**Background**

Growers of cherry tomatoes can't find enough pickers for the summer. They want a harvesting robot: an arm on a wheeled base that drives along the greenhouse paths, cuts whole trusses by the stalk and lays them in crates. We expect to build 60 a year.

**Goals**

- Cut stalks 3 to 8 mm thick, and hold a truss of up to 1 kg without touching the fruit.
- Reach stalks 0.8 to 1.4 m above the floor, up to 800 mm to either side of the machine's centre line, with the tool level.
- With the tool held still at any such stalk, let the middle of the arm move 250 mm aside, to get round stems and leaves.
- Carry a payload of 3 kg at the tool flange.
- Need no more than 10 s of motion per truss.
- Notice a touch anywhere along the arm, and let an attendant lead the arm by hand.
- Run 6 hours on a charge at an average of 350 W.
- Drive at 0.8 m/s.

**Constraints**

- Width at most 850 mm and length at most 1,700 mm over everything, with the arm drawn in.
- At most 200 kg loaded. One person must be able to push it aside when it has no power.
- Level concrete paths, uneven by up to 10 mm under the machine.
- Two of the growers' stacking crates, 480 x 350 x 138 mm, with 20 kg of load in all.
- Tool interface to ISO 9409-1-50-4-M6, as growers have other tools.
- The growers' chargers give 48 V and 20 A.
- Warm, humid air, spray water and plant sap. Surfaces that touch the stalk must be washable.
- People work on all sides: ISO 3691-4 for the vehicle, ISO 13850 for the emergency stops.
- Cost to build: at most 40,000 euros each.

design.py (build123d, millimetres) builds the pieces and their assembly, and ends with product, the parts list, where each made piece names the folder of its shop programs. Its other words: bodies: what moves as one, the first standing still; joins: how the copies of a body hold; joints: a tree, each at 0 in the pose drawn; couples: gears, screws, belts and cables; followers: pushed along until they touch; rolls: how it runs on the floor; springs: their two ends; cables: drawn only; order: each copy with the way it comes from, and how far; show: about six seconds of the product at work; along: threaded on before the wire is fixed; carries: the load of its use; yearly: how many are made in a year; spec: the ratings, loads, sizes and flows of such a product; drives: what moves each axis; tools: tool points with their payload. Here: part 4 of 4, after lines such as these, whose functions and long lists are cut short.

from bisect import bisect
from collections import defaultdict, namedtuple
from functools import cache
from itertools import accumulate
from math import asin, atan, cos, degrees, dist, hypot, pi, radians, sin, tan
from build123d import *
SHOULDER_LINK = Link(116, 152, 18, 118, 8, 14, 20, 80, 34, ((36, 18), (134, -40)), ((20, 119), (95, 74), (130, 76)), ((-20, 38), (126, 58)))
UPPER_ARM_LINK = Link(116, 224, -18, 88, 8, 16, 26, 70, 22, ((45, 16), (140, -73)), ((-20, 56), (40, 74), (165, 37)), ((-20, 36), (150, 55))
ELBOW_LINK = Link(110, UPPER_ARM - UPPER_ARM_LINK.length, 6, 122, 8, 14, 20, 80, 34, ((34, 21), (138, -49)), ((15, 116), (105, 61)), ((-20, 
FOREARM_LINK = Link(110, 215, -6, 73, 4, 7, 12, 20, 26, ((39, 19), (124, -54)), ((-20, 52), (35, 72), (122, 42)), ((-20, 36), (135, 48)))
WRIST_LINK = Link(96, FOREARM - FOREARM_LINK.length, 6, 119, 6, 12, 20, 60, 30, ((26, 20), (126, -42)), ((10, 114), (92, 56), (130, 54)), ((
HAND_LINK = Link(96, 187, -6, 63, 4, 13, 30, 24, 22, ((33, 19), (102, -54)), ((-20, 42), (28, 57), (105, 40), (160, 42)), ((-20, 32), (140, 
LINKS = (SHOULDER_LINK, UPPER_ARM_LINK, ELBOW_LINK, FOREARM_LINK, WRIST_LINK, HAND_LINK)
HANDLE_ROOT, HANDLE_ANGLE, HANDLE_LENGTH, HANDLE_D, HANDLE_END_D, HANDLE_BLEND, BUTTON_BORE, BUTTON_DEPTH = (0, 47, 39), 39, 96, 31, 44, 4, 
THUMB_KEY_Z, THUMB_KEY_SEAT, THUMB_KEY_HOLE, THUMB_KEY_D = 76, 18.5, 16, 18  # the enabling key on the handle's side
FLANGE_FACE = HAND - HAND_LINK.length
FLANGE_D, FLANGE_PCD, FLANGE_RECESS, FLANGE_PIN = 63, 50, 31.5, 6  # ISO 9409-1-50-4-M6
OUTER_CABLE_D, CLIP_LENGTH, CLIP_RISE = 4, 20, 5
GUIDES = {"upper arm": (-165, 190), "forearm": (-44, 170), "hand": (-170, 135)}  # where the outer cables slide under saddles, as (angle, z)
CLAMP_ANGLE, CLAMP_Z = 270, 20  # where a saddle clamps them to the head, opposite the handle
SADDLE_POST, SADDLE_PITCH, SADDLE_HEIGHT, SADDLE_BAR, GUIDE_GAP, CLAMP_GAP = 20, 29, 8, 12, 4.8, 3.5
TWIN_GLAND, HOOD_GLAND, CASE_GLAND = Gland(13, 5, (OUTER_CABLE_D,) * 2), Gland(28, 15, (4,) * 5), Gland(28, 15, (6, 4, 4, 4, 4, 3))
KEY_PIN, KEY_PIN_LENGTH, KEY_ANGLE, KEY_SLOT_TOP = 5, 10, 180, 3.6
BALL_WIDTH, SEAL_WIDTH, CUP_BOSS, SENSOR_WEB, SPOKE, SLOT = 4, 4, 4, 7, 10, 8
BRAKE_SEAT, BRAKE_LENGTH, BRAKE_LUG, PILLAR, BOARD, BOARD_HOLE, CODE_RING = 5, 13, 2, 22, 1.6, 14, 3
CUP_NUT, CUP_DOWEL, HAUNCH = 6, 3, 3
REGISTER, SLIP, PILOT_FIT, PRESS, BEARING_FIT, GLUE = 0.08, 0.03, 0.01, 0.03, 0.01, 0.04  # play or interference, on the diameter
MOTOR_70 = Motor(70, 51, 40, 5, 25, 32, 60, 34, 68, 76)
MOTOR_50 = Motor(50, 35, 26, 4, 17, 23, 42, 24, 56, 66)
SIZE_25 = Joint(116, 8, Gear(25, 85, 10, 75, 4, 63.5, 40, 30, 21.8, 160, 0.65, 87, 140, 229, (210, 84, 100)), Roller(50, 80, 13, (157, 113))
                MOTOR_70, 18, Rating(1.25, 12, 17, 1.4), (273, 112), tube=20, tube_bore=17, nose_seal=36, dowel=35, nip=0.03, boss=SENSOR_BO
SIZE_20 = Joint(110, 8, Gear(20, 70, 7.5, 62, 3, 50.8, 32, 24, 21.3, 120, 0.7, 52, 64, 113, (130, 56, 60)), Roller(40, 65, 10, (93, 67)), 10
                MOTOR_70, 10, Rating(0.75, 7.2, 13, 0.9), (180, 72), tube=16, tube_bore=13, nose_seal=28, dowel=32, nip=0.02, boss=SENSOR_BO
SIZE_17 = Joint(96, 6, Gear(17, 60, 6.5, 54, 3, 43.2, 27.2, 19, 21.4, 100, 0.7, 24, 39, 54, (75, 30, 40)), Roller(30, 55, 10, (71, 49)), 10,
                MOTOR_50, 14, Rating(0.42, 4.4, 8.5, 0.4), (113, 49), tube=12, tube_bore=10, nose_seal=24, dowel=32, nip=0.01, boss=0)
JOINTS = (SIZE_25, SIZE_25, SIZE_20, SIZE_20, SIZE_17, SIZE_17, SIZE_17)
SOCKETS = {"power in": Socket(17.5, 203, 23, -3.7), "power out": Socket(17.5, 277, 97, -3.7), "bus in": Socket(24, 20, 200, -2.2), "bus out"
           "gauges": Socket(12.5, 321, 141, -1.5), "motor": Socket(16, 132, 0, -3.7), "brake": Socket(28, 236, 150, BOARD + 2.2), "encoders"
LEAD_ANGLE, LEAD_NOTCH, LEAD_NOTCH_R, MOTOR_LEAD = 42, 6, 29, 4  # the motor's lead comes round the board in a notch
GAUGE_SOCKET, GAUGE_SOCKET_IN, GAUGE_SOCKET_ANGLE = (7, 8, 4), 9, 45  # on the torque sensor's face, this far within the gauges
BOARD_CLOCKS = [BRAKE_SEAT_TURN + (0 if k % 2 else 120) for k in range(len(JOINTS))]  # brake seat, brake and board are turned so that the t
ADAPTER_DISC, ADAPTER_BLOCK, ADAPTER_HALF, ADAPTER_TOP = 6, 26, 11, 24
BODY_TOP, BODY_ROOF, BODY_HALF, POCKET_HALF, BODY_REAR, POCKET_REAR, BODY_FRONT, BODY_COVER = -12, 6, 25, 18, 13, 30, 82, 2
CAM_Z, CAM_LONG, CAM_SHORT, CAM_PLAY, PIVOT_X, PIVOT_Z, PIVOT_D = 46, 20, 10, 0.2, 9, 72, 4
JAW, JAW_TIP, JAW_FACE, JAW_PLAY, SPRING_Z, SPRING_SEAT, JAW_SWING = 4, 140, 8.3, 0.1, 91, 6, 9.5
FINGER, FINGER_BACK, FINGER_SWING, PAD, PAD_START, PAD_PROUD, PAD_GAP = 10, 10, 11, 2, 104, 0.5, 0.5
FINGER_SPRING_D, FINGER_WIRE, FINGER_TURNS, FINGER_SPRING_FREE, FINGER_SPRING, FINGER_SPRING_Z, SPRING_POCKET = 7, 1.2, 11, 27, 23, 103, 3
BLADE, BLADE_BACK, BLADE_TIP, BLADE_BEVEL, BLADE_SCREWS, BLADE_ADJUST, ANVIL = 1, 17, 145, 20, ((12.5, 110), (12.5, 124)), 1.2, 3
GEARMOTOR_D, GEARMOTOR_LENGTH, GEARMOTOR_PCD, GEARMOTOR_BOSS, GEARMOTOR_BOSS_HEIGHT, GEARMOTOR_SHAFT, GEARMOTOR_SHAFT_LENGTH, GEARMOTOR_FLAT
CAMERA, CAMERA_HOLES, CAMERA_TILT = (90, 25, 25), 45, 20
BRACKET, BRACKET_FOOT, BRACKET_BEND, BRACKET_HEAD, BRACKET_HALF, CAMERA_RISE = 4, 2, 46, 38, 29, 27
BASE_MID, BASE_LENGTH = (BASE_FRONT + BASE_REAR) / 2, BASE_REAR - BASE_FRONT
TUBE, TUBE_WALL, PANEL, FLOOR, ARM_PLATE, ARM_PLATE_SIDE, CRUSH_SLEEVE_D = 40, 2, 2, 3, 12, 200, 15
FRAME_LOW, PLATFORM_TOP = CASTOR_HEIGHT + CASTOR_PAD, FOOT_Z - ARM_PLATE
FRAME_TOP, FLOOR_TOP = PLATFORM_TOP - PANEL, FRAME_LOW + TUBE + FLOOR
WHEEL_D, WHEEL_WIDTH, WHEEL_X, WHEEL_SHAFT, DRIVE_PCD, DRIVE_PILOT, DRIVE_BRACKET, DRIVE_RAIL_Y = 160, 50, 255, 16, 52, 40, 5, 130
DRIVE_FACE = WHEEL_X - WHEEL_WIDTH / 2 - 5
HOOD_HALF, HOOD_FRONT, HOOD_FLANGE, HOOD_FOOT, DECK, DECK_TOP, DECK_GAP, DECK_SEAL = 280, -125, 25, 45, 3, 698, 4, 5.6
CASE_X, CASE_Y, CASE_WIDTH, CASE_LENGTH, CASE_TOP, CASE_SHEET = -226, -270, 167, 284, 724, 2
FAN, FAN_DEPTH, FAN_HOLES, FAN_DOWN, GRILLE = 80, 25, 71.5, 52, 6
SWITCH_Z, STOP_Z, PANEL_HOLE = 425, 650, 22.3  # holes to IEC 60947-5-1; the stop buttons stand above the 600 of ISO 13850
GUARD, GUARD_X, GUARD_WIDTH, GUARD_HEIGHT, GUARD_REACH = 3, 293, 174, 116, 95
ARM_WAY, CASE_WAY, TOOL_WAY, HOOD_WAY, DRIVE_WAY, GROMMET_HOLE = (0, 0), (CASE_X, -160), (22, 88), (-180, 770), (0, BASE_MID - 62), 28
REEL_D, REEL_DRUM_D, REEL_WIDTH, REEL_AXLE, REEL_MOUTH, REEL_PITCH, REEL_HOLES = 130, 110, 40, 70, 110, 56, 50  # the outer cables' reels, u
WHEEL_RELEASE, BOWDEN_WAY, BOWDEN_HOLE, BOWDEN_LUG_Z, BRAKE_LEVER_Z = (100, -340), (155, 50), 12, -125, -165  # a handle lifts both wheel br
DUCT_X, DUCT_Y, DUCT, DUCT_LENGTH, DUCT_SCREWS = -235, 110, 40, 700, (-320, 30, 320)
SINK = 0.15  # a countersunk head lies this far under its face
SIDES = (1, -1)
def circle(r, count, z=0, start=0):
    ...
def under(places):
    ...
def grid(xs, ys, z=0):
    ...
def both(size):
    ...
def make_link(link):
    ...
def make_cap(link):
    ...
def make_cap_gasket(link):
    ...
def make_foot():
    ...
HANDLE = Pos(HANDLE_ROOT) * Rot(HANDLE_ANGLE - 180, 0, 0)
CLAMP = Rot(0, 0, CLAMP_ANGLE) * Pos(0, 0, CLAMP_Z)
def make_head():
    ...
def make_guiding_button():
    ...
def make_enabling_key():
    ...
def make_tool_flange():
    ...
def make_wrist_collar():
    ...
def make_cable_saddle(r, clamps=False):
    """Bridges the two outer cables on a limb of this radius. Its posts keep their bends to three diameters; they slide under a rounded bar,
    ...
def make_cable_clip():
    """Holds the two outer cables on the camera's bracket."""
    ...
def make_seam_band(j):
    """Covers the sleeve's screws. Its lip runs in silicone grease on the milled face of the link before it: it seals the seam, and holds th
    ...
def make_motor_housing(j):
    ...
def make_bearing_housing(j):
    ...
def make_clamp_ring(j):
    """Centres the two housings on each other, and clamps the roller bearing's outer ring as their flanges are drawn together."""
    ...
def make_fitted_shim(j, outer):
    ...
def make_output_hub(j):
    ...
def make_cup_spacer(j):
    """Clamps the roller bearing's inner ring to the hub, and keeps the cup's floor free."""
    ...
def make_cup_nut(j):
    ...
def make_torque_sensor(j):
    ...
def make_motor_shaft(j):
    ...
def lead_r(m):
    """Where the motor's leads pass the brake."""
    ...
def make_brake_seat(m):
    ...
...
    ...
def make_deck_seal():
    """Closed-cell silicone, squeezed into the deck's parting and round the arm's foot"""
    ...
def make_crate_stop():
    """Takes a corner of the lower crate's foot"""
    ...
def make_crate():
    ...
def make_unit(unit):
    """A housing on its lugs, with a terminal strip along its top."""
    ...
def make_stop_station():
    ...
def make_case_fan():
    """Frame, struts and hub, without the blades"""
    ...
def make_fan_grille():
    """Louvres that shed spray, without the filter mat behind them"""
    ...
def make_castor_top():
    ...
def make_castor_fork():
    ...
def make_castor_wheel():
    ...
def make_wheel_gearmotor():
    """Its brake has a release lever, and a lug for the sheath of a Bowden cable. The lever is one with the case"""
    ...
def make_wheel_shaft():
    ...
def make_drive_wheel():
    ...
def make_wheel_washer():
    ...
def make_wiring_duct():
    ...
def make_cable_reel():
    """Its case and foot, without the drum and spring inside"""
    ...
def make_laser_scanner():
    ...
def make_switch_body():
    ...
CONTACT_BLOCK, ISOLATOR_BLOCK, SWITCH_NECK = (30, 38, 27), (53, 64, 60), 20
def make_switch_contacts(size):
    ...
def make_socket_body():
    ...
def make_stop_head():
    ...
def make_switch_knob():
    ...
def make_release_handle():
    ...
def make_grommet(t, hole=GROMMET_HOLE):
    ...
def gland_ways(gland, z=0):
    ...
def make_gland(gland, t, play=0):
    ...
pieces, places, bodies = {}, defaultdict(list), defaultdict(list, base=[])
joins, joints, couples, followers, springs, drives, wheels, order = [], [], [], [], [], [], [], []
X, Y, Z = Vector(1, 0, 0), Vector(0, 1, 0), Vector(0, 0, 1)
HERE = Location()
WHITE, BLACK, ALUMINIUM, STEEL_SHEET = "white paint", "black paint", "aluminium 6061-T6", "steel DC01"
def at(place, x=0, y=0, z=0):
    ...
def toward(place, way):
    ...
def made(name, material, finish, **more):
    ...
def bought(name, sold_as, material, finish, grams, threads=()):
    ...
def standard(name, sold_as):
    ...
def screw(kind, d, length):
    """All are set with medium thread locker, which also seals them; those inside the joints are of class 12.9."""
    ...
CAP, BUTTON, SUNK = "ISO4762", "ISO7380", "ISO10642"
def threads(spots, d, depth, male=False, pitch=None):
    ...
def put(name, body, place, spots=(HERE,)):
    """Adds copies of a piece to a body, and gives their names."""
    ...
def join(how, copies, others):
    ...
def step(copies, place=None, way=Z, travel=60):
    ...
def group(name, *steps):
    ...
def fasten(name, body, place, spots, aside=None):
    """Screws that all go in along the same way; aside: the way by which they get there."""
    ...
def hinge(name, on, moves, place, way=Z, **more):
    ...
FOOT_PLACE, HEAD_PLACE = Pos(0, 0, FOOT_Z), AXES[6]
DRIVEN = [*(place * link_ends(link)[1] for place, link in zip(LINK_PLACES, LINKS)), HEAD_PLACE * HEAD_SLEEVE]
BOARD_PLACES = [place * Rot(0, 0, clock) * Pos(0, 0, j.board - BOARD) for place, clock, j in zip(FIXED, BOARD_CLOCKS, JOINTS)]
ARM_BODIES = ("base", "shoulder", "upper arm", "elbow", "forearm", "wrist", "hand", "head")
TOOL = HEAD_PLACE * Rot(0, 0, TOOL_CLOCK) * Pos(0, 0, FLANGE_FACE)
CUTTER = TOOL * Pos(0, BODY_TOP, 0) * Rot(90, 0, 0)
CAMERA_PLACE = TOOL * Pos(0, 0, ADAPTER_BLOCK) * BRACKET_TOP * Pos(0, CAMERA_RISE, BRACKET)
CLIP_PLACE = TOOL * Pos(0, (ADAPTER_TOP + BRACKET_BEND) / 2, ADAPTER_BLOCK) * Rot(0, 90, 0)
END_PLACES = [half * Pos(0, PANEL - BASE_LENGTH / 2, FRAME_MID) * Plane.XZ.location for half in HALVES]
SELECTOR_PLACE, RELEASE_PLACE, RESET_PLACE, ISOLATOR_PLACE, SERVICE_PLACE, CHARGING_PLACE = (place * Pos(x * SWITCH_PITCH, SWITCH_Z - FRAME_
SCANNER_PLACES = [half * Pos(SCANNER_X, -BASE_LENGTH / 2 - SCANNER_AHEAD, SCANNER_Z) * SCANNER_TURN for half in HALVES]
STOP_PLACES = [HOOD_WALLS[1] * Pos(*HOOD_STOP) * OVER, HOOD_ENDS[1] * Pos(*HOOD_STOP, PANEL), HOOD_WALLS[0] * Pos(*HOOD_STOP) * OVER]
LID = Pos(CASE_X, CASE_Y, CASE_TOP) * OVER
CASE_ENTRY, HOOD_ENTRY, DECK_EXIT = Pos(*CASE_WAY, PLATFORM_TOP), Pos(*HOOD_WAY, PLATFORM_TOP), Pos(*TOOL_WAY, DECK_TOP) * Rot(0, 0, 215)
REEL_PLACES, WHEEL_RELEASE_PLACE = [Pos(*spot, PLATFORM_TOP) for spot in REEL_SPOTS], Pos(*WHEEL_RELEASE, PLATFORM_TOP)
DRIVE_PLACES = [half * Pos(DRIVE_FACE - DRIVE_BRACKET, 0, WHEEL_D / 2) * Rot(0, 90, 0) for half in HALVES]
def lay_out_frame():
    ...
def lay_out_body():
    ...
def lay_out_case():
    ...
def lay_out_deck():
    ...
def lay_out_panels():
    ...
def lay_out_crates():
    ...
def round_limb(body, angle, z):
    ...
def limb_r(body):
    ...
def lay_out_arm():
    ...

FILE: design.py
def lay_out_cutter():
    dark = "dark grey anodised aluminium"
    dowel = join("press", put(standard("Dowel 6x12", "ISO2338 6x12"), "head", TOOL * Pos(FLANGE_PCD / 2, 0, -7)), ["Tool flange-1"])
    order.extend([step(dowel, TOOL), step(put(made("Tool adapter", ALUMINIUM, dark), "head", TOOL), TOOL), fasten(screw(CAP, 6, 16), "head", TOOL, circle(FLANGE_PCD / 2, 4, ADAPTER_DISC, 45))])
    bracket, holes = TOOL * Pos(0, 0, ADAPTER_BLOCK), under(grid(both(CAMERA_HOLES / 2), [0]))
    camera = bought("Depth camera", "stereo colour and depth camera 1280 x 720, USB, 5 V 3 W", "aluminium", "grey paint", 72, threads(holes, 3, 5))
    post = put(made("Camera bracket", "aluminium 5052-H32", "aluminium"), "head", bracket)
    clip = join("glue", put(bought("Cable clip", "bonded cable clip, flat", "PA6", "black plastic", 3), "head", CLIP_PLACE), post)  # structural acrylic
    eye = group("camera", step(post), step(clip, CLIP_PLACE, X, 20), step(put(camera, "head", CAMERA_PLACE), CAMERA_PLACE),
                fasten(screw(BUTTON, 3, 8), "head", CAMERA_PLACE * Pos(0, 0, -BRACKET), holes))
    order.extend([step(eye, TOOL), fasten(screw(BUTTON, 3, 10), "head", bracket, [Pos(x, y, BRACKET) for x, y in BRACKET_SCREWS])])

    gearmotor = "flat brushless motor 12 V with encoder and planetary gearbox 28, 20 rpm, 1.8 N m"
    body = put(made("Cutter body", ALUMINIUM, dark), "head", CUTTER)
    motor = put(bought("Cutter gearmotor", gearmotor, "steel", BLACK, 150, threads(GEARMOTOR_HOLES, 3, 5)), "head", CUTTER * Pos(0, CAM_Z, 0))
    shaft = put(bought("Cutter gearmotor shaft", gearmotor, "steel", "bright steel", 4.5), "cam", CUTTER * Pos(0, CAM_Z, 0))
    pins = join("press", put(standard("Dowel 4x20", "ISO2338 4x20"), "head", CUTTER, grid(both(PIVOT_X), [PIVOT_Z], 0.1)), body)
    level = CUTTER * Pos(0, 0, BODY_ROOF + JAW_PLAY)
    cam = put(made("Cutter cam", "stainless steel 420", "bright steel"), "cam", level * Pos(0, CAM_Z, 0))
    hinge("cutter", "head", "cam", level * Pos(0, CAM_Z, 0), range=[0, 90])
    # The polished cam runs on the jaws' ground tails in food-grade grease: beyond what the finger takes, at least 65 N rated and 110 N peak at mid blade on a stalk of 8, and 300 N at the dead centre, where it stands when shut
    drives.append({"joint": "cutter", "by": motor + shaft, "rated": 1.8, "peak": 2.7, "speed": 120, "brake": False})
    below, turn_over = level * Pos(0, 0, JAW + JAW_PLAY), Rot(0, 180, 0)
    from_above = lambda spots, side, z: under([Pos(side * x, y, z) for x, y in spots])

    def pad(name, place, face, carrier):
        back = place * Pos(face, 0, FINGER / 2) * Rot(0, -90, 0)
        return step(join("glue", put(made("Grip pad", "silicone", "dark grey rubber"), name, back), carrier), back, travel=10)  # silicone adhesive on primer

    left = put(made("Blade jaw", "stainless steel 420", "blackened steel"), "left jaw", level)
    block = put(made("Spring block", ALUMINIUM, dark), "left jaw", level * Pos(0, 0, JAW))
    finger = put(made("Grip finger", ALUMINIUM, dark), "finger", below)
    pocket = below * Pos(FINGER_BACK - SPRING_POCKET, FINGER_SPRING_Z, FINGER / 2) * Rot(0, 90, 0)
    pinch = put(made("Finger spring", "stainless steel 304", "stainless steel"), "left jaw", pocket)
    springs.append({"copy": pinch[0], "from": ["finger", at(pocket)], "to": ["left jaw", at(pocket, z=FINGER_SPRING)]})
    jaws = [group("left jaw", step(finger), pad("finger", below, FINGER_FACE, finger), step(pinch, level, X, 30), step(block, level, X, 20), step(left, level, -Z, 10),
                  fasten(screw(BUTTON, 3, 12), "left jaw", level, from_above(SPRING_BLOCK_SCREWS, 1, 0)),
                  step(put(made("Blade", "stainless steel 420", "blackened steel"), "left jaw", level * Pos(0, 0, -BLADE)), level, -Z, 10),
                  fasten(screw(BUTTON, 3, 5), "left jaw", level, from_above(BLADE_SCREWS, 1, -BLADE)))]
    right, backing = put(made("Jaw", "stainless steel 420", "blackened steel"), "right jaw", level * Pos(0, 0, JAW) * turn_over), level * Pos(0, 0, JAW + FINGER) * turn_over
    carrier = put(made("Pad block", ALUMINIUM, dark), "right jaw", backing)
    jaws.append(group("right jaw", step(carrier), pad("right jaw", backing, PAD_BLOCK_FACE, carrier), step(right, level, -Z, 10),
                      step(put(made("Anvil", "acetal (POM)", "black plastic"), "right jaw", level * turn_over), level, -Z, 10),
                      fasten(screw(BUTTON, 3, 16), "right jaw", level, from_above(BLADE_SCREWS, -1, -ANVIL))))
    for side, name, jaw in zip(SIDES, ("left jaw", "right jaw"), (left, right)):
        hinge(name, "head", name, level * Pos(side * PIVOT_X, PIVOT_Z, 0), Z * -side, range=[0, JAW_SWING])
        followers.append({"joint": name, "between": jaw + cam, "toward": 1})
    hinge("finger", "head", "finger", below * Pos(PIVOT_X, PIVOT_Z, 0), -Z, range=[0, FINGER_SWING])
    followers.append({"joint": "finger", "between": finger + block, "toward": -1})
    spacers = put(bought("Jaw spacer", f"aluminium round spacer M4 x {FINGER}, plain, outside 8", "aluminium", "aluminium", 0.97), "head", below * Pos(-PIVOT_X, PIVOT_Z, JAW_PLAY))
    spacers += put(bought("Cam spacer", f"aluminium round spacer M6 x {FINGER}, plain, outside 12", "aluminium", "aluminium", 2.19), "cam", below * Pos(0, CAM_Z, 0))
    coil = level * Pos(-SPRING_SEAT, SPRING_Z, JAW / 2) * Rot(0, 90, 0)
    spring = put(made("Jaw spring", "stainless steel 304", "stainless steel"), "right jaw", coil)
    springs.append({"copy": spring[0], "from": ["right jaw", at(coil)], "to": ["left jaw", at(coil, z=2 * SPRING_SEAT)]})
    pair = group("jaws", step(jaws[1]), step(spring, level, X, 20), step(jaws[0], level, X, 30))
    cutter = group("cutter", step(body), step(pins, CUTTER), step(motor + shaft, CUTTER, -Z), fasten(screw(SUNK, 3, 10), "head", CUTTER, [Pos(x, y, BODY_ROOF - SINK) for x, y in GEARMOTOR_SCREWS]),
                   step(pair, CUTTER, travel=30), step(cam, CUTTER, travel=30), step(spacers, CUTTER, travel=20),
                   step(put(made("Cutter cover", "aluminium 5052-H32", dark), "head", CUTTER * Pos(0, 0, BODY_HEIGHT)), CUTTER),
                   fasten(screw(BUTTON, 3, 8), "head", CUTTER, [Pos(x, y, BODY_HEIGHT + BODY_COVER) for x, y in COVER_SCREWS]))
    order.extend([step(cutter, CUTTER, travel=80), fasten(screw(CAP, 4, 30), "head", CUTTER, [Pos(x, y, BODY_HEIGHT + BODY_COVER) for x, y in BODY_SCREWS])])


# ==== Cables; all but the two outside the arm. Those that pass a joint are threaded before their plugs' housings are clicked on

cables = []
CABLE_BEND, LOOM_Z, HIGH_LOOM_Z = 4, 310, 430  # the bends' radius in diameters, and the heights at which the base's cables run
# The arm's leads: their sockets, how far beside the socket's middle each leaves, its place in the cable tubes as (radius, angle), and its colour
Lead = namedtuple("Lead", "socket d beside lie finish")
HARNESS = (Lead("power", 3.5, 1.8, (2.4, 200), "red rubber"), Lead("power", 3.5, -1.8, (2.4, 320), "black rubber"), Lead("bus", 3.5, 0, (2.4, 80), "blue rubber"))
GAUGE_LEAD = Lead("gauges", 1.5, 0, (3.6, 20), "grey rubber")  # like the handle's lead, fine PTFE wires that lie loose in a sleeve, with a spare turn to twist in
RIM_CROSSINGS = (0, -8, 31)  # where the leads come over the boards of J2, J4 and J6, in degrees from the limb
SERVICE_LOOP = ((0, 0), (0, 23), (-23, 23), (-23, -24), (23, -24), (23, 20), (6, 42))  # 135 of spare lead under a cap, so that the cartridge beyond is plugged in before it goes down its limb
# Camera and cutter cables lie side by side along the outside of the arm: how they come to each guide and leave it, as (body, radius, angle, z) round that guide's limb
COMING = {"upper arm": [("base", 83, -163, 48), ("upper arm", 74, -165, 130)],
          "forearm": [("elbow", 90, -8, 70), ("forearm", 60, -44, 118)],
          "hand": [("wrist", 86, -33, 8), ("wrist", 50, -63, 79), ("hand", 62, -132, 97)]}
LEAVING = {"upper arm": [("upper arm", 92, -118, 250)], "forearm": [("forearm", 81, -40, 259)], "hand": []}


def cable(d, *way, finish="black rubber"):
    """A cable along straight runs between its corners (body, point), each corner bent round."""
    spots = [Vector(*point) for _, point in way]
    runs = [b - a for a, b in zip(spots, spots[1:])]
    needs = [0, *(CABLE_BEND * d * tan(radians(a.get_angle(b)) / 2) + 1e-6 for a, b in zip(runs, runs[1:])), 0]
    room = [run.length / (needs[k] + needs[k + 1] or 1) for k, run in enumerate(runs)]
    marks = [(way[0][0], spots[0], runs[0])]
    for k in range(1, len(runs)):
        leg = needs[k] * min(room[k - 1], room[k], 1.2 if way[k][0] == "base" else 8)
        for side, run in ((-1, runs[k - 1]), (1, runs[k])):
            spot = spots[k] + run.normalized() * side * leg
            if min((spot - marks[-1][1]).length, (spot - spots[-1]).length) > 0.1:
                marks.append((way[k][0], spot, run))
    marks.append((way[-1][0], spots[-1], runs[-1]))
    cables.append({"d": d, "finish": finish, "through": [[body, at(Pos(spot)), toward(HERE, run)] for body, spot, run in marks]})


def on(body, place, *points):
    return [(body, at(place, *point)) for point in points]


def polar(r, angle, z=0):
    return r * cos(radians(angle)), r * sin(radians(angle)), z


def at_socket(name, ahead=0, beside=0):
    return at(socket_place(name), ahead, beside, SOCKETS[name].z)


def in_tube(k, lead, turn):
    """From a corner this far under a joint's board, through its cable tube."""
    board, mouth = BOARD_PLACES[k], JOINTS[k].boss_top - JOINTS[k].board + BOARD
    return on(ARM_BODIES[k], board, polar(*lead.lie, -turn), polar(*lead.lie, 3.8 * lead.d - turn)) + on(ARM_BODIES[k + 1], board, polar(*lead.lie, mouth))


def beyond_tube(k, lead, rise, spots=((0, 0),)):
    """Places on the driven side of a joint, this far over its sensor, counted from where the lead comes up."""
    x, y, _ = at(DRIVEN[k].inverse() * BOARD_PLACES[k], *polar(*lead.lie))
    return on(ARM_BODIES[k + 1], DRIVEN[k] * Pos(x, y, JOINTS[k].boss_top + rise), *[(v, u) for u, v in spots])


def from_board(k, lead, socket):
    return on(ARM_BODIES[k], BOARD_PLACES[k], at_socket(socket, 0, lead.beside)) + in_tube(k, lead, 1.8 * lead.d)


def to_board(k, lane, lead):
    """Along the inside of a link, to a socket of the joint that it holds: over the board's rim from a limb beside it, or from behind."""
    j, name = JOINTS[k], lead.socket + " in"
    x, y, z = at_socket(name, SOCKETS[name].r - 3, lead.beside)
    if k % 2:
        rim, limb, aside = j.motor.board_d / 2, -BOARD_CLOCKS[k], RIM_CROSSINGS[lane]
        inward = (-4, 26, -12) if lead.socket == "bus" else polar(rim - 7, limb + aside, -7)
        way = [polar(j.r + 17, limb + aside / 2, 4 - j.board / 2), polar(rim + 2.4, limb + aside, -4.8), inward, (x, y, z - 3)]
    else:
        way = [(x, y, z - 19), (x, y, z)]
    return on(ARM_BODIES[k], BOARD_PLACES[k], *way, at_socket(name, 0, lead.beside))


def wire_joint(k):
    j, m, near = JOINTS[k], JOINTS[k].motor, lambda *points: on(ARM_BODIES[k], BOARD_PLACES[k], *points)
    seat, notch, head = BOARD + PILLAR + BRAKE_LUG, LEAD_NOTCH_R + 3, m.ring_d / 2 + 4.5
    cable(MOTOR_LEAD, *near(polar(lead_r(m), LEAD_ANGLE, seat + BRAKE_SEAT + 1), polar(lead_r(m), LEAD_ANGLE, seat - 3.5), polar(notch, LEAD_ANGLE, 9.5), polar(notch, LEAD_ANGLE, -11.5),
                            at_socket("motor", 16), at_socket("motor")), finish="orange rubber")
    cable(1.5, *near(polar(m.brake_d / 2 - 3, 140, seat - BRAKE_LENGTH), polar(m.brake_d / 2 - 3, 140, 6.5), polar(21, 185, 6.5), at_socket("brake", 7), at_socket("brake")), finish="grey rubber")
    cable(1.5, *near((head, -4.5, 6.2), (head, -7.5, 6.2), (9, -14.5, 6.2), at_socket("encoders", 6.5), at_socket("encoders")), finish="grey rubber")
    gauge = lambda *points: on(ARM_BODIES[k + 1], DRIVEN[k] * Pos(0, 0, j.top), *points)
    socket, mouth = lambda *points: on(ARM_BODIES[k + 1], DRIVEN[k] * gauge_socket_place(j), *points), GAUGE_SOCKET[1] / 2
    spare_turn = gauge(*[polar(j.slot_r - 3, GAUGE_SOCKET_ANGLE + angle, j.boss + 7) for angle in (170, 100)])
    cable(GAUGE_LEAD.d, *from_board(k, GAUGE_LEAD, "gauges"), *beyond_tube(k, GAUGE_LEAD, 7), *spare_turn, *socket((0, 14, 2.5), (0, mouth, 2.5)), finish=GAUGE_LEAD.finish)
    over_boss = [polar(j.boss_r + 3, 15, j.boss + 1.8)] if j.boss else []
    cable(GAUGE_LEAD.d, *socket((0, 1 - mouth, 1.8)), *gauge(*over_boss, polar(j.slot_r, 0, 1)), finish=GAUGE_LEAD.finish)
    for angle in (0, 90, 180):
        cable(1, *gauge(polar(j.slot_r, angle, 0.8), polar(1.15 * j.slot_r, angle + 45, 3), polar(j.slot_r, angle + 90, 0.8)), finish="grey rubber")
    for lane, lead in enumerate(HARNESS):
        rise = 12 + 3.6 * lane
        if k:
            start = from_board(k - 1, lead, lead.socket + " out") + beyond_tube(k - 1, lead, rise, SERVICE_LOOP[:1] if k % 2 else SERVICE_LOOP)
        else:
            start = terminal(UNITS["Arm controller"], 10 * lane - 44, HIGH_LOOM_Z) + through_hole(ARM_WAY, 5 * lane - 5, 0, HIGH_LOOM_Z) + on("base", FOOT_PLACE * Pos(5 * lane - 5, 0, rise), *SERVICE_LOOP)
        cable(lead.d, *start, *to_board(k, lane, lead), finish=lead.finish)


def base(*points):
    return on("base", HERE, *points)


def terminal(unit, along, level=LOOM_Z, floor=FLOOR_TOP):
    """Up from a unit's terminal strip to a level."""
    return base((unit.x + along, unit.y, floor + unit.size[2]), (unit.x + along, unit.y, level))


def through_hole(hole, x, y, *levels):
    return base(*[(hole[0] + x, hole[1] + y, z) for z in levels])


def through_gland(body, place, gland, number, *levels):
    return on(body, place * gland_ways(gland)[number], *[(0, 0, z) for z in levels])


def to_reel(number):
    """The fixed end of an outer cable, from under the platform to the back of its reel."""
    rise = through_gland("base", HOOD_ENTRY, HOOD_GLAND, 3 + number, HIGH_LOOM_Z - PLATFORM_TOP, REEL_AXLE - 20 * number)
    return rise + on("base", REEL_PLACES[number], (0, REEL_D, REEL_AXLE), (0, REEL_D / 2, REEL_AXLE))


def to_tool(number):
    """An outer cable, with a slippery FEP jacket, from its reel through the guides to the clamp on the head. It bends round every joint and is twisted in none: J7 winds it round the hand.
    The joints' ranges draw out 1.2 m at most. While picking it turns through 300 degrees, so that at a friction of 0.2 the reel's 8 N still pull with 2.8 N at the hand."""
    side, lift = SIDES[number] * (OUTER_CABLE_D / 2 + 0.1), OUTER_CABLE_D / 2 + 0.3
    way = on("base", REEL_PLACES[number] * Pos(0, -REEL_DRUM_D / 2, REEL_MOUTH), (0, 0, 0), (0, 0, 6)) + through_gland("base", DECK_EXIT, TWIN_GLAND, number, -12, 10, 40)
    for limb, (angle, z) in GUIDES.items():
        held = [(limb, limb_r(limb) + lift, angle, z + share * SADDLE_POST) for share in (-1, -0.2, 0.2, 1)]
        way += [(body, at(round_limb(limb, *spot), r, side)) for body, r, *spot in (*COMING[limb], *held, *LEAVING[limb])]
    way += on("head", HEAD_PLACE * CLAMP, *[(SIZE_17.r + OUTER_CABLE_D / 2, side, z) for z in (-SADDLE_POST, FLANGE_FACE - CLAMP_Z)])
    return way + on("head", CLIP_PLACE, *[(CLIP_RISE, side, z) for z in (-32, 62 + 14 * SIDES[number])])


def in_duct(lane, start, end):
    """Down into the wiring duct, along it, and out again."""
    x, high, low = DUCT_X + 7 * lane, FLOOR_TOP + 2.5 * DUCT, FLOOR_TOP + 8
    return base((x, start, high), (x, start, low), (x, end, low), (x, end, high))

def wire_base():
    battery, fuses, contactor, driver, converter, safety, cutter, arm = UNITS.values()
    link = lambda d, start, *middle_and_end: cable(d, *start, *[corner for part in middle_and_end[:-1] for corner in part], *middle_and_end[-1][::-1])
    switch = lambda place, x=0, block=CONTACT_BLOCK: on("base", place * Pos(x, 0, -SWITCH_NECK - block[2]), (0, 0, 0), (0, 0, -50))
    computer = lambda number: (terminal(COMPUTER, 38 - 14 * number, CASE_TOP - 60, PLATFORM_TOP + PANEL)
                               + through_gland("base", CASE_ENTRY, CASE_GLAND, number, CASE_HEIGHT - 60, HIGH_LOOM_Z - PLATFORM_TOP))
    link(12, terminal(battery, 100, SWITCH_Z), switch(ISOLATOR_PLACE, 14, ISOLATOR_BLOCK))
    link(12, switch(ISOLATOR_PLACE, -14, ISOLATOR_BLOCK), terminal(fuses, 34, SWITCH_Z))
    link(9, terminal(fuses, -36, SWITCH_Z), switch(CHARGING_PLACE))
    link(10, terminal(fuses, 16), terminal(contactor, 36))
    link(8, terminal(fuses, -2), terminal(contactor, 22))
    link(6, terminal(fuses, -20, LOOM_Z + 20), terminal(converter, 50, LOOM_Z + 20))
    link(10, terminal(contactor, -34), terminal(driver, 60))
    link(8, terminal(contactor, -12), terminal(arm, 40))
    link(5, terminal(converter, 35, LOOM_Z + 40), terminal(arm, 26, LOOM_Z + 40))
    link(5, terminal(converter, 20), terminal(safety, 68))
    link(4, terminal(converter, -50), terminal(cutter, 26))
    link(4, terminal(safety, 58), terminal(contactor, 10))
    link(5, terminal(safety, 38, LOOM_Z + 15), terminal(arm, 14, LOOM_Z + 15))
    link(4, terminal(safety, 28), terminal(driver, 45))
    link(3, terminal(safety, -12), terminal(cutter, -8))
    ends = (terminal(converter, -20, HIGH_LOOM_Z), terminal(arm, 2, HIGH_LOOM_Z), switch(SERVICE_PLACE), terminal(driver, -60, HIGH_LOOM_Z),
            to_reel(0)[::-1], terminal(cutter, -26, HIGH_LOOM_Z))
    for number, (d, end) in enumerate(zip(CASE_GLAND.leads, ends)):
        link(d, computer(number), end)
    for beside in both(1):
        link(1.5, terminal(COMPUTER, beside - 43, CASE_TOP - FAN_DOWN, PLATFORM_TOP + PANEL),
             on("base", LID * FAN_SPOT * Pos(beside, 0), (0, 0, -CASE_SHEET - FAN_DEPTH), (0, 0, -60), (0, -70, -60), (0, -70, -40)))
    link(OUTER_CABLE_D, terminal(cutter, 8, HIGH_LOOM_Z), to_reel(1)[::-1])
    link(OUTER_CABLE_D, to_tool(0), on("head", CAMERA_PLACE, (CAMERA[0] / 2, 0, 10), (CAMERA[0] / 2 + 31, 0, 10)))
    link(OUTER_CABLE_D, to_tool(1), on("head", CUTTER * Pos(0, CAM_Z, 5 - GEARMOTOR_LENGTH), (GEARMOTOR_D / 2 - 1, 0, 0), (48, 0, 0)))
    for number, place in enumerate(STOP_PLACES):
        link(4, terminal(safety, -26 - 12 * number, SWITCH_Z - 60), in_duct(2 - number, -200, 430), base((DUCT_X + 7 * (2 - number), 480, HIGH_LOOM_Z)),
             through_gland("base", HOOD_ENTRY, HOOD_GLAND, number, HIGH_LOOM_Z - PLATFORM_TOP, STOP_Z - PLATFORM_TOP), switch(place))
    link(4, terminal(safety, 18, SWITCH_Z - 60), base(*[(STOP_STATION.x, STOP_STATION.y, z) for z in (PLATFORM_TOP - 12, SWITCH_Z - 60)]))
    for unit, along, place in ((safety, 8, RESET_PLACE), (safety, -2, RELEASE_PLACE), (arm, -10, SELECTOR_PLACE)):
        link(4, terminal(unit, along, SWITCH_Z - 50), switch(place))
    for along, place, eye, way in zip((48, -64), END_PLACES, SCANNER_PLACES, ([], in_duct(-1, -200, 380) + base((DUCT_X, 440, LOOM_Z), (DUCT_X, 780, LOOM_Z)))):
        link(5, terminal(safety, along), way, on("base", place, (*SCANNER_WAY, -60), (*SCANNER_WAY, PANEL + 22), (GUARD_X - 50, GUARD_Y - 35, PANEL + 18)), on("base", eye, (0, 30, 20), (0, 44, 20)))
    for side, name, place in zip(SIDES, ("right swing", "left swing"), DRIVE_PLACES):
        link(8, terminal(driver, 10 + 20 * side), through_hole(DRIVE_WAY, 5 * side, 0, LOOM_Z, WHEEL_D / 2), on(name, place, (0, 0, -182), (0, 0, -215)))
        x, y = BOWDEN_WAY
        link(5, switch(WHEEL_RELEASE_PLACE, 9 * side), through_hole((0, BASE_MID), side * x, side * y, SWITCH_Z - 30, FLOOR_TOP - 20), on(name, place, (0, y, BOWDEN_LUG_Z), (0, y, x - DRIVE_FACE + DRIVE_BRACKET)))
        cable(1.5, *on(name, place, (0, y, BOWDEN_LUG_Z), (0, y, BRAKE_LEVER_Z - 4)), finish="stainless steel")
    link(3, terminal(safety, -19, SWITCH_Z - 14), switch(WHEEL_RELEASE_PLACE * Pos(0, -12)))


def lay_out_cables():
    for k in range(len(JOINTS)):
        wire_joint(k)
    last, bus = len(LINKS), HARNESS[-1]
    in_handle, button = lambda *points: on("head", HEAD_PLACE * HANDLE, *points), HANDLE_LENGTH - BUTTON_DEPTH + 1
    spare_turn = on("head", HEAD_PLACE, *[polar(32, angle, 41) for angle in (340, 260, 180)], (0, 26, 42))
    cable(3, *from_board(last, bus, "bus out"), *beyond_tube(last, bus, 16), *spare_turn, *in_handle((0, 0, 0), (0, 0, button)))
    for y in both(1):
        cable(1, *in_handle((8 - THUMB_KEY_SEAT, y, THUMB_KEY_Z), (-4, y, THUMB_KEY_Z), (-4, y, button)))
    wire_base()


for lay_out in (lay_out_frame, lay_out_body, lay_out_case, lay_out_deck, lay_out_panels, lay_out_arm, lay_out_cutter, lay_out_crates, lay_out_cables):
    lay_out()

if __name__ == "__main__":
    def placed(name, piece):
        return [place * piece for place in places[name]]

    assembly = Compound(children=[
        *placed("Long rail", make_rail(LONG_RAIL)),  # Long rail
        *placed("End rail", make_rail(END_RAIL)),  # End rail
        *placed("Drive rail", make_rail(DRIVE_RAIL)),  # Drive rail
        *placed("Rivet nut", make_rivet_nut()),  # Rivet nut
        *placed("Post", make_rail(POST)),  # Post
        *placed("Castor plate", make_tray(CASTOR_PLATE)),  # Castor plate
        *placed("Cross rail", make_rail(CROSS_RAIL)),  # Cross rail
        *placed("Arm rail", make_rail(ARM_RAIL)),  # Arm rail
        *placed("Crush sleeve", make_crush_sleeve()),  # Crush sleeve
        *placed("Pivot plate", make_tray(PIVOT_PLATE)),  # Pivot plate
        *placed("Pivot bush", make_pivot_bush()),  # Pivot bush
        *placed("Floor plate", make_tray(FLOOR_PLATE)),  # Floor plate
        *placed("Button screw M4x14", make_screw(BUTTON, 4, 14)),  # Button screw M4x14
        *placed("Grommet 3", make_grommet(FLOOR)),  # Grommet 3
        *placed("Castor top", make_castor_top()),  # Castor top
        *placed("Castor fork", make_castor_fork()),  # Castor fork
        *placed("Castor wheel", make_castor_wheel()),  # Castor wheel
        *placed("Cap screw M8x12", make_screw(CAP, 8, 12)),  # Cap screw M8x12
        *placed("Wheel bracket", make_tray(WHEEL_BRACKET)),  # Wheel bracket
        *placed("Pivot ear", make_tray(PIVOT_EAR)),  # Pivot ear
        *placed("Wheel gearmotor", make_wheel_gearmotor()),  # Wheel gearmotor
        *placed("Wheel gearmotor shaft", make_wheel_shaft()),  # Wheel gearmotor shaft
        *placed("Drive wheel", make_drive_wheel()),  # Drive wheel
        *placed("Button screw M5x12", make_screw(BUTTON, 5, 12)),  # Button screw M5x12
        *placed("Wheel washer", make_wheel_washer()),  # Wheel washer
        *placed("Cap screw M6x16", make_screw(CAP, 6, 16)),  # Cap screw M6x16
        *placed("Spring guide", make_spring_guide()),  # Spring guide
        *placed("Wheel spring", make_wheel_spring()),  # Wheel spring
        *placed("Button screw M6x12", make_screw(BUTTON, 6, 12)),  # Button screw M6x12
        *placed("Shoulder screw", make_shoulder_screw()),  # Shoulder screw
        *placed("Button screw M6x10", make_screw(BUTTON, 6, 10)),  # Button screw M6x10
        *placed("Battery", make_unit(UNITS["Battery"])),  # Battery
        *placed("Fuse block", make_unit(UNITS["Fuse block"])),  # Fuse block
        *placed("Contactor", make_unit(UNITS["Contactor"])),  # Contactor
        *placed("Wheel driver", make_unit(UNITS["Wheel driver"])),  # Wheel driver
        *placed("Converter", make_unit(UNITS["Converter"])),  # Converter
        *placed("Safety controller", make_unit(UNITS["Safety controller"])),  # Safety controller
        *placed("Cutter driver", make_unit(UNITS["Cutter driver"])),  # Cutter driver
        *placed("Arm controller", make_unit(UNITS["Arm controller"])),  # Arm controller
        *placed("Wiring duct", make_wiring_duct()),  # Wiring duct
        *placed("Button screw M4x12", make_screw(BUTTON, 4, 12)),  # Button screw M4x12
        *placed("Platform", make_tray(PLATFORM)),  # Platform
        *placed("Grommet 2", make_grommet(PANEL)),  # Grommet 2
        *placed("Arm plate", make_tray(ARM_BASE_PLATE)),  # Arm plate
        *placed("Cap screw M8x65", make_screw(CAP, 8, 65)),  # Cap screw M8x65
        *placed("Lock nut", make_lock_nut()),  # Lock nut
        *placed("Dowel 6x20", make_dowel(6, 20)),  # Dowel 6x20
        *placed("Foot", make_foot()),  # Foot
        *placed("Cap screw M8x20", make_screw(CAP, 8, 20)),  # Cap screw M8x20
        *placed("Case chassis", make_tray(CASE_CHASSIS)),  # Case chassis
        *placed("Vision computer", make_unit(COMPUTER)),  # Vision computer
        *placed("Button screw M4x16", make_screw(BUTTON, 4, 16)),  # Button screw M4x16
        *placed("Blue cover", make_tray(BLUE_COVER)),  # Blue cover
        *placed("Case handle", make_case_handle()),  # Case handle
        *placed("Button screw M5x10", make_screw(BUTTON, 5, 10)),  # Button screw M5x10
        *placed("Hood side", make_tray(HOOD_SIDE)),  # Hood side
        *placed("Hood end", make_tray(HOOD_END)),  # Hood end
        *placed("Front bezel", make_tray(CONSOLE)),  # Front bezel
        *placed("Front pane", make_tray(FRONT_PANE)),  # Front pane
        *placed("Front deck", make_tray(FRONT_DECK)),  # Front deck
        *placed("Rear deck", make_tray(REAR_DECK)),  # Rear deck
        *placed("Crate stop", make_crate_stop()),  # Crate stop
        *placed("End panel", make_tray(END_PANEL)),  # End panel
        *placed("Stop button body", make_switch_body()),  # Stop button body
        *placed("Stop button head", make_stop_head()),  # Stop button head
        *placed("Stop button contacts", make_switch_contacts(CONTACT_BLOCK)),  # Stop button contacts
        *placed("Scanner grommet", make_grommet(PANEL, SCANNER_HOLE)),  # Scanner grommet
        *placed("Reset switch body", make_switch_body()),  # Reset switch body
        *placed("Reset switch head", make_switch_knob()),  # Reset switch head
        *placed("Reset switch contacts", make_switch_contacts(CONTACT_BLOCK)),  # Reset switch contacts
        *placed("Service socket body", make_socket_body()),  # Service socket body
        *placed("Service socket contacts", make_switch_contacts(CONTACT_BLOCK)),  # Service socket contacts
        *placed("Side panel", make_tray(SIDE_PANEL)),  # Side panel
        *placed("Isolator body", make_switch_body()),  # Isolator body
        *placed("Isolator head", make_switch_knob()),  # Isolator head
        *placed("Isolator contacts", make_switch_contacts(ISOLATOR_BLOCK)),  # Isolator contacts
        *placed("Charging socket body", make_socket_body()),  # Charging socket body
        *placed("Charging socket contacts", make_switch_contacts(CONTACT_BLOCK)),  # Charging socket contacts
        *placed("Case grommet", make_gland(CASE_GLAND, PANEL)),  # Case grommet
        *placed("Hood grommet", make_gland(HOOD_GLAND, PANEL)),  # Hood grommet
        *placed("Deck grommet", make_gland(TWIN_GLAND, DECK, play=0.2)),  # Deck grommet
        *placed("Bowden grommet", make_grommet(FLOOR, BOWDEN_HOLE)),  # Bowden grommet
        *placed("Wheel release body", make_switch_body()),  # Wheel release body
        *placed("Wheel release head", make_release_handle()),  # Wheel release head
        *placed("Wheel release contacts", make_switch_contacts(CONTACT_BLOCK)),  # Wheel release contacts
        *placed("Cable reel", make_cable_reel()),  # Cable reel
        *placed("Case fan", make_case_fan()),  # Case fan
        *placed("Vent grille", make_fan_grille()),  # Vent grille
        *placed("Hood back", make_tray(HOOD_BACK)),  # Hood back
        *placed("Deck seal", make_deck_seal()),  # Deck seal
        *placed("Stop station", make_stop_station()),  # Stop station
        *placed("Stop station head", make_stop_head()),  # Stop station head
        *placed("Axis selector body", make_switch_body()),  # Axis selector body
        *placed("Axis selector head", make_switch_knob()),  # Axis selector head
        *placed("Axis selector contacts", make_switch_contacts(CONTACT_BLOCK)),  # Axis selector contacts
        *placed("Release switch body", make_switch_body()),  # Release switch body
        *placed("Release switch head", make_switch_knob()),  # Release switch head
        *placed("Release switch contacts", make_switch_contacts(CONTACT_BLOCK)),  # Release switch contacts
        *placed("Scanner bracket", make_tray(SCANNER_BRACKET)),  # Scanner bracket
        *placed("Laser scanner", make_laser_scanner()),  # Laser scanner
        *placed("Button screw M4x10", make_screw(BUTTON, 4, 10)),  # Button screw M4x10
        *placed("Motor shaft 25", make_motor_shaft(SIZE_25)),  # Motor shaft 25
        *placed("Rotor 25", make_rotor(SIZE_25)),  # Rotor 25
        *placed("Motor bearing 70 inner ring", make_bearing_ring(MOTOR_70.ball_bore, MOTOR_70.ball_d, BALL_WIDTH, outer=False)),  # Motor bearing 70 inner ring
        *placed("Motor bearing 70 outer ring", make_bearing_ring(MOTOR_70.ball_bore, MOTOR_70.ball_d, BALL_WIDTH, outer=True)),  # Motor bearing 70 outer ring
        *placed("Output hub 25", make_output_hub(SIZE_25)),  # Output hub 25
        *placed("Cable tube 25", make_cable_tube(SIZE_25)),  # Cable tube 25
        *placed("Roller bearing 25 inner ring", make_bearing_ring(*SIZE_25.roller[:3], outer=False)),  # Roller bearing 25 inner ring
        *placed("Roller bearing 25 outer ring", make_bearing_ring(*SIZE_25.roller[:3], outer=True)),  # Roller bearing 25 outer ring
        *placed("Flexspline 25", make_flexspline(SIZE_25)),  # Flexspline 25
        *placed("Bearing housing 25", make_bearing_housing(SIZE_25)),  # Bearing housing 25
        *placed("Output seal 25", make_lip_seal(2 * SIZE_25.land_r, SIZE_25.roller.d - 5)),  # Output seal 25
        *placed("Friction shim 25", make_friction_shim(SIZE_25)),  # Friction shim 25
        *placed("Cup spacer 25", make_cup_spacer(SIZE_25)),  # Cup spacer 25
        *placed("Cup nut 25", make_cup_nut(SIZE_25)),  # Cup nut 25
        *placed("Clamp ring 25", make_clamp_ring(SIZE_25)),  # Clamp ring 25
        *placed("Inner shim 25", make_fitted_shim(SIZE_25, outer=False)),  # Inner shim 25
        *placed("Outer shim 25", make_fitted_shim(SIZE_25, outer=True)),  # Outer shim 25
        *placed("Nose seal 25", make_lip_seal(SIZE_25.nose, SIZE_25.nose_seal)),  # Nose seal 25
        *placed("Dowel 3x35", make_dowel(CUP_DOWEL, SIZE_25.dowel)),  # Dowel 3x35
        *placed("Dowel 5x10", make_dowel(KEY_PIN, KEY_PIN_LENGTH)),  # Dowel 5x10
        *placed("Motor housing 25", make_motor_housing(SIZE_25)),  # Motor housing 25
        *placed("Stator 25", make_stator(SIZE_25)),  # Stator 25
        *placed("Wave generator 25", make_wave_generator(SIZE_25)),  # Wave generator 25
        *placed("Brake 70", make_brake(MOTOR_70)),  # Brake 70
        *placed("Brake disc 70", make_brake_disc(MOTOR_70)),  # Brake disc 70
        *placed("Shaft seal 70", make_lip_seal(MOTOR_70.ball_bore, MOTOR_70.ball_d)),  # Shaft seal 70
        *placed("Wave washer 70", make_wave_washer(MOTOR_70)),  # Wave washer 70
        *placed("Brake seat 70", make_brake_seat(MOTOR_70)),  # Brake seat 70
        *placed("Cap screw M3x10", make_screw(CAP, 3, 10)),  # Cap screw M3x10
        *placed("Circular spline 25", make_circular_spline(SIZE_25)),  # Circular spline 25
        *placed("Cap screw M4x16", make_screw(CAP, 4, 16)),  # Cap screw M4x16
        *placed("Pillar", make_pillar()),  # Pillar
        *placed("Heat bridge", make_heat_bridge()),  # Heat bridge
        *placed("Button screw M3x25", make_screw(BUTTON, 3, 25)),  # Button screw M3x25
        *placed("Gap pad", make_gap_pad()),  # Gap pad
        *placed("Cap screw M3x6", make_screw(CAP, 3, 6)),  # Cap screw M3x6
        *placed("Motor encoder ring 70", make_encoder_ring(MOTOR_70.ball_bore - 1 + PRESS + GLUE, MOTOR_70)),  # Motor encoder ring 70
        *placed("Output encoder ring 25", make_encoder_ring(SIZE_25.tube + GLUE, SIZE_25.motor)),  # Output encoder ring 25
        *placed("Encoder head 70", make_encoder_head(MOTOR_70)),  # Encoder head 70
        *placed("Cap screw M2x6", make_screw(CAP, 2, 6)),  # Cap screw M2x6
        *placed("Drive board 70", make_drive_board(MOTOR_70)),  # Drive board 70
        *placed("Button screw M3x6", make_screw(BUTTON, 3, 6)),  # Button screw M3x6
        *placed("Torque sensor 25", make_torque_sensor(SIZE_25)),  # Torque sensor 25
        *placed("Strain gauge", make_strain_gauge()),  # Strain gauge
        *placed("Gauge socket", make_gauge_socket()),  # Gauge socket
        *placed("Cap screw M4x45", make_screw(CAP, 4, 45)),  # Cap screw M4x45
        *placed("Cable bush 25", make_cable_bush(SIZE_25)),  # Cable bush 25
        *placed("Shoulder link", make_link(SHOULDER_LINK)),  # Shoulder link
        *placed("Countersunk screw M3x10", make_screw(SUNK, 3, 10)),  # Countersunk screw M3x10
        *placed("Seam band 25", make_seam_band(SIZE_25)),  # Seam band 25
        *placed("Upper arm link", make_link(UPPER_ARM_LINK)),  # Upper arm link
        *placed("Motor shaft 20", make_motor_shaft(SIZE_20)),  # Motor shaft 20
        *placed("Rotor 20", make_rotor(SIZE_20)),  # Rotor 20
        *placed("Output hub 20", make_output_hub(SIZE_20)),  # Output hub 20
        *placed("Cable tube 20", make_cable_tube(SIZE_20)),  # Cable tube 20
        *placed("Roller bearing 20 inner ring", make_bearing_ring(*SIZE_20.roller[:3], outer=False)),  # Roller bearing 20 inner ring
        *placed("Roller bearing 20 outer ring", make_bearing_ring(*SIZE_20.roller[:3], outer=True)),  # Roller bearing 20 outer ring
        *placed("Flexspline 20", make_flexspline(SIZE_20)),  # Flexspline 20
        *placed("Bearing housing 20", make_bearing_housing(SIZE_20)),  # Bearing housing 20
        *placed("Output seal 20", make_lip_seal(2 * SIZE_20.land_r, SIZE_20.roller.d - 5)),  # Output seal 20
        *placed("Friction shim 20", make_friction_shim(SIZE_20)),  # Friction shim 20
        *placed("Cup spacer 20", make_cup_spacer(SIZE_20)),  # Cup spacer 20
        *placed("Cup nut 20", make_cup_nut(SIZE_20)),  # Cup nut 20
        *placed("Clamp ring 20", make_clamp_ring(SIZE_20)),  # Clamp ring 20
        *placed("Inner shim 20", make_fitted_shim(SIZE_20, outer=False)),  # Inner shim 20
        *placed("Outer shim 20", make_fitted_shim(SIZE_20, outer=True)),  # Outer shim 20
        *placed("Nose seal 20", make_lip_seal(SIZE_20.nose, SIZE_20.nose_seal)),  # Nose seal 20
        *placed("Dowel 3x32", make_dowel(CUP_DOWEL, SIZE_20.dowel)),  # Dowel 3x32
        *placed("Light brake 70", make_brake(MOTOR_70)),  # Light brake 70
        *placed("Light brake disc 70", make_brake_disc(MOTOR_70)),  # Light brake disc 70
        *placed("Motor housing 20", make_motor_housing(SIZE_20)),  # Motor housing 20
        *placed("Stator 20", make_stator(SIZE_20)),  # Stator 20
        *placed("Wave generator 20", make_wave_generator(SIZE_20)),  # Wave generator 20
        *placed("Circular spline 20", make_circular_spline(SIZE_20)),  # Circular spline 20
        *placed("Cap screw M3x12", make_screw(CAP, 3, 12)),  # Cap screw M3x12
        *placed("Output encoder ring 20", make_encoder_ring(SIZE_20.tube + GLUE, SIZE_20.motor)),  # Output encoder ring 20
        *placed("Torque sensor 20", make_torque_sensor(SIZE_20)),  # Torque sensor 20
        *placed("Cap screw M3x40", make_screw(CAP, 3, 40)),  # Cap screw M3x40
        *placed("Cable bush 20", make_cable_bush(SIZE_20)),  # Cable bush 20
        *placed("Elbow link", make_link(ELBOW_LINK)),  # Elbow link
        *placed("Seam band 20", make_seam_band(SIZE_20)),  # Seam band 20
        *placed("Forearm link", make_link(FOREARM_LINK)),  # Forearm link
        *placed("Motor shaft 17", make_motor_shaft(SIZE_17)),  # Motor shaft 17
        *placed("Rotor 17", make_rotor(SIZE_17)),  # Rotor 17
        *placed("Motor bearing 50 inner ring", make_bearing_ring(MOTOR_50.ball_bore, MOTOR_50.ball_d, BALL_WIDTH, outer=False)),  # Motor bearing 50 inner ring

        *placed("Motor bearing 50 outer ring", make_bearing_ring(MOTOR_50.ball_bore, MOTOR_50.ball_d, BALL_WIDTH, outer=True)),  # Motor bearing 50 outer ring
        *placed("Output hub 17", make_output_hub(SIZE_17)),  # Output hub 17
        *placed("Cable tube 17", make_cable_tube(SIZE_17)),  # Cable tube 17
        *placed("Roller bearing 17 inner ring", make_bearing_ring(*SIZE_17.roller[:3], outer=False)),  # Roller bearing 17 inner ring
        *placed("Roller bearing 17 outer ring", make_bearing_ring(*SIZE_17.roller[:3], outer=True)),  # Roller bearing 17 outer ring
        *placed("Flexspline 17", make_flexspline(SIZE_17)),  # Flexspline 17
        *placed("Bearing housing 17", make_bearing_housing(SIZE_17)),  # Bearing housing 17
        *placed("Output seal 17", make_lip_seal(2 * SIZE_17.land_r, SIZE_17.roller.d - 5)),  # Output seal 17
        *placed("Friction shim 17", make_friction_shim(SIZE_17)),  # Friction shim 17
        *placed("Cup spacer 17", make_cup_spacer(SIZE_17)),  # Cup spacer 17
        *placed("Cup nut 17", make_cup_nut(SIZE_17)),  # Cup nut 17
        *placed("Clamp ring 17", make_clamp_ring(SIZE_17)),  # Clamp ring 17
        *placed("Inner shim 17", make_fitted_shim(SIZE_17, outer=False)),  # Inner shim 17
        *placed("Outer shim 17", make_fitted_shim(SIZE_17, outer=True)),  # Outer shim 17
        *placed("Nose seal 17", make_lip_seal(SIZE_17.nose, SIZE_17.nose_seal)),  # Nose seal 17
        *placed("Motor housing 17", make_motor_housing(SIZE_17)),  # Motor housing 17
        *placed("Stator 17", make_stator(SIZE_17)),  # Stator 17
        *placed("Wave generator 17", make_wave_generator(SIZE_17)),  # Wave generator 17
        *placed("Brake 50", make_brake(MOTOR_50)),  # Brake 50
        *placed("Brake disc 50", make_brake_disc(MOTOR_50)),  # Brake disc 50
        *placed("Shaft seal 50", make_lip_seal(MOTOR_50.ball_bore, MOTOR_50.ball_d)),  # Shaft seal 50
        *placed("Wave washer 50", make_wave_washer(MOTOR_50)),  # Wave washer 50
        *placed("Brake seat 50", make_brake_seat(MOTOR_50)),  # Brake seat 50
        *placed("Circular spline 17", make_circular_spline(SIZE_17)),  # Circular spline 17
        *placed("Motor encoder ring 50", make_encoder_ring(MOTOR_50.ball_bore - 1 + PRESS + GLUE, MOTOR_50)),  # Motor encoder ring 50
        *placed("Output encoder ring 17", make_encoder_ring(SIZE_17.tube + GLUE, SIZE_17.motor)),  # Output encoder ring 17
        *placed("Encoder head 50", make_encoder_head(MOTOR_50)),  # Encoder head 50
        *placed("Drive board 50", make_drive_board(MOTOR_50)),  # Drive board 50
        *placed("Torque sensor 17", make_torque_sensor(SIZE_17)),  # Torque sensor 17
        *placed("Cap screw M3x35", make_screw(CAP, 3, 35)),  # Cap screw M3x35
        *placed("Cable bush 17", make_cable_bush(SIZE_17)),  # Cable bush 17
        *placed("Wrist link", make_link(WRIST_LINK)),  # Wrist link
        *placed("Seam band 17", make_seam_band(SIZE_17)),  # Seam band 17
        *placed("Hand link", make_link(HAND_LINK)),  # Hand link
        *placed("Wrist collar", make_wrist_collar()),  # Wrist collar
        *placed("Head link", make_head()),  # Head link
        *placed("Cap gasket 116", make_cap_gasket(SHOULDER_LINK)),  # Cap gasket 116
        *placed("Shoulder cap", make_cap(SHOULDER_LINK)),  # Shoulder cap
        *placed("Button screw M3x10", make_screw(BUTTON, 3, 10)),  # Button screw M3x10
        *placed("Upper arm cap", make_cap(UPPER_ARM_LINK)),  # Upper arm cap
        *placed("Cap gasket 110", make_cap_gasket(ELBOW_LINK)),  # Cap gasket 110
        *placed("Elbow cap", make_cap(ELBOW_LINK)),  # Elbow cap
        *placed("Forearm cap", make_cap(FOREARM_LINK)),  # Forearm cap
        *placed("Cap gasket 96", make_cap_gasket(WRIST_LINK)),  # Cap gasket 96
        *placed("Wrist cap", make_cap(WRIST_LINK)),  # Wrist cap
        *placed("Hand cap", make_cap(HAND_LINK)),  # Hand cap
        *placed("Cable guide 110", make_cable_saddle(SIZE_20.r)),  # Cable guide 110
        *placed("Cable guide 96", make_cable_saddle(SIZE_17.r)),  # Cable guide 96
        *placed("Cable clamp", make_cable_saddle(SIZE_17.r, clamps=True)),  # Cable clamp
        *placed("Button screw M3x16", make_screw(BUTTON, 3, 16)),  # Button screw M3x16
        *placed("Enabling key", make_enabling_key()),  # Enabling key
        *placed("Guiding button", make_guiding_button()),  # Guiding button
        *placed("Tool flange", make_tool_flange()),  # Tool flange
        *placed("Dowel 6x12", make_dowel(6, 12)),  # Dowel 6x12
        *placed("Tool adapter", make_tool_adapter()),  # Tool adapter
        *placed("Camera bracket", make_camera_bracket()),  # Camera bracket
        *placed("Cable clip", make_cable_clip()),  # Cable clip
        *placed("Depth camera", make_depth_camera()),  # Depth camera
        *placed("Button screw M3x8", make_screw(BUTTON, 3, 8)),  # Button screw M3x8
        *placed("Cutter body", make_cutter_body()),  # Cutter body
        *placed("Cutter gearmotor", make_cutter_gearmotor()),  # Cutter gearmotor
        *placed("Cutter gearmotor shaft", make_cutter_shaft()),  # Cutter gearmotor shaft
        *placed("Dowel 4x20", make_dowel(PIVOT_D, 20)),  # Dowel 4x20
        *placed("Cutter cam", make_cutter_cam()),  # Cutter cam
        *placed("Jaw", make_jaw(winged=False)),  # Jaw
        *placed("Blade jaw", make_jaw(winged=True)),  # Blade jaw
        *placed("Grip finger", make_grip_piece(finger_outline(), FINGER_HOLES)),  # Grip finger
        *placed("Spring block", make_grip_piece(spring_block_outline(), SPRING_BLOCK_HOLES)),  # Spring block
        *placed("Pad block", make_grip_piece(pad_block_outline(), PAD_BLOCK_HOLES)),  # Pad block
        *placed("Finger spring", make_finger_spring()),  # Finger spring
        *placed("Button screw M3x12", make_screw(BUTTON, 3, 12)),  # Button screw M3x12
        *placed("Jaw spacer", make_spacer(4.3, 8)),  # Jaw spacer
        *placed("Cam spacer", make_spacer(6.4, 12)),  # Cam spacer
        *placed("Grip pad", make_grip_pad()),  # Grip pad
        *placed("Blade", make_blade()),  # Blade
        *placed("Button screw M3x5", make_screw(BUTTON, 3, 5)),  # Button screw M3x5
        *placed("Anvil", make_anvil()),  # Anvil
        *placed("Jaw spring", make_jaw_spring()),  # Jaw spring
        *placed("Cutter cover", make_cutter_cover()),  # Cutter cover
        *placed("Cap screw M4x30", make_screw(CAP, 4, 30)),  # Cap screw M4x30
        *placed("Crate", make_crate()),  # Crate
    ])

# One picking cycle, as turns of J1 to J7 from the pose at the stalk
AT_STALK, WITHDRAWN, OVER_CRATE = ({f"J{k + 1}": turn for k, turn in enumerate(turns)} for turns in ([0] * 7, (-17, 5, 3, -5, 6, -12, -4), (-78, -17, -10, -13, 15, 6, -15)))

product = {
    "name": "Tomato harvesting robot",
    "yearly": 60,
    "pieces": pieces, "bodies": dict(bodies), "joins": joins, "joints": joints, "couples": couples, "followers": followers, "springs": springs, "drives": drives,
    "tools": [{"on": "Tool flange-1", "at": at(TOOL), "payload_kg": 3}],  # stretched out level with this and the cutter, J2 holds 106 N m of its rated 130 and J4 48 of 63; with the load in the jaws, 110 and 52
    "rolls": {"along": [0, 1, 0], "wheels": wheels},
    # Rails
    #   48 V, 50 A: battery with its terminal fuse > isolator > fuse block, 2 x 10 mm2
    #   48 V, 20 A: charging socket > its fuse of 30 A in the fuse block, 2 x 4 mm2
    #   48 V, 40 A: fuse block > one pole of the contactors > wheel driver, 2 x 6 mm2
    #   48 V, 20 A (40 A for half a second): fuse block > their other pole > the arm controller's feed-through, 2 x 2.5 mm2.
    #     Lifting the rated load at full reach and speed with J2 and J4 takes 16 A; the arm controller slows a move that would take more than the rail gives
    #   48 V, 10 A: fuse block > converter, 2 x 1.5 mm2
    #   48 V regulated, 2 A: converter > arm controller > the joints' logic (0.3 A), and converter > safety controller's relays > arm controller > the joints' brakes (0.75 A)
    #   24 V, 5 A: converter > arm controller, and safety controller, which feeds the scanners and the contactors' coils
    #   12 V, 10 A: converter > vision computer (5 A) with the case's fan, and cutter driver (3 A).  5 V, 0.6 A: vision computer > camera, by USB
    #   On each drive board two step-down converters give 12 V for the gates, and 3.3 V for controller, encoders and gauges, from the logic's 48 V
    # Arm
    #   48 V (red and black, each 3 x 0.75 mm2 on three pins) and the bus (blue, 6 x 0.14 mm2, with the supplies of logic and brakes) run from the arm controller to the board of J1,
    #   and from each board through its joint's tube to the next
    #   J1 to J7: motor and thermistor (orange; rated 12, 7.2 and 4.4 A by size, 17, 13 and 8.5 A peak) on socket J6 of its board, two wires and pins a phase;
    #   brake on Q7, socket J7; both encoders on socket J8; the gauges' bridge on socket J5
    #   The guiding button, in series with the enabling key, hangs on the last board's bus socket, and is read by the arm controller. That also stores J7's turn, which the brake keeps while the power is off
    # Base
    #   Wheel motors, with their brakes and encoders: one hybrid cable each from the wheel driver. Cutter motor and encoder: from the cutter driver, along the outside of the arm
    #   Four stop buttons (two channels each), two scanners, and the reset and release switches: inputs of the safety controller. It disables the cutter driver, has arm controller and wheel driver
    #   brake to rest (stop category 1), and after 0.4 s drops the contactors, the brakes' own supply and the wheel driver's torque and brakes, whatever the firmware does
    #   To free a person, the release switch gives the brakes' supply back while it is held, with the contactors open: the axis chosen at the selector, an input of the arm controller,
    #   lifts its brake and shorts its winding, so that it can be pushed and only sinks slowly
    #   The wheel release on the platform needs no power: pulled and turned, it holds both wheel brakes open by their levers, and the robot is pushed with about 70 N.
    #   Its switch is an input of the safety controller, which keeps the drives off meanwhile
    #   The vision computer commands arm controller, wheel driver and cutter driver by a data cable each; a fourth leads to the service socket
    "cables": cables,
    "order": order,
    "show": [{"move": WITHDRAWN, "seconds": 0.8}, {"move": OVER_CRATE, "seconds": 1.5}, {"move": {"cutter": 90}, "seconds": 0.8},
             {"move": {**WITHDRAWN, "roll": -200}, "seconds": 1.8}, {"move": AT_STALK, "seconds": 0.9}, {"move": {"cutter": 0}, "seconds": 0.8}],
    "carries": [{"on": ["Crate-1"], "newtons": 200}],
    "spec": {"grams": 157000,
             "volts": 48, "watts": 350, "run_hours": 6, "mates": [["Tool flange-1", f"PCD {FLANGE_PCD}"]]},
}
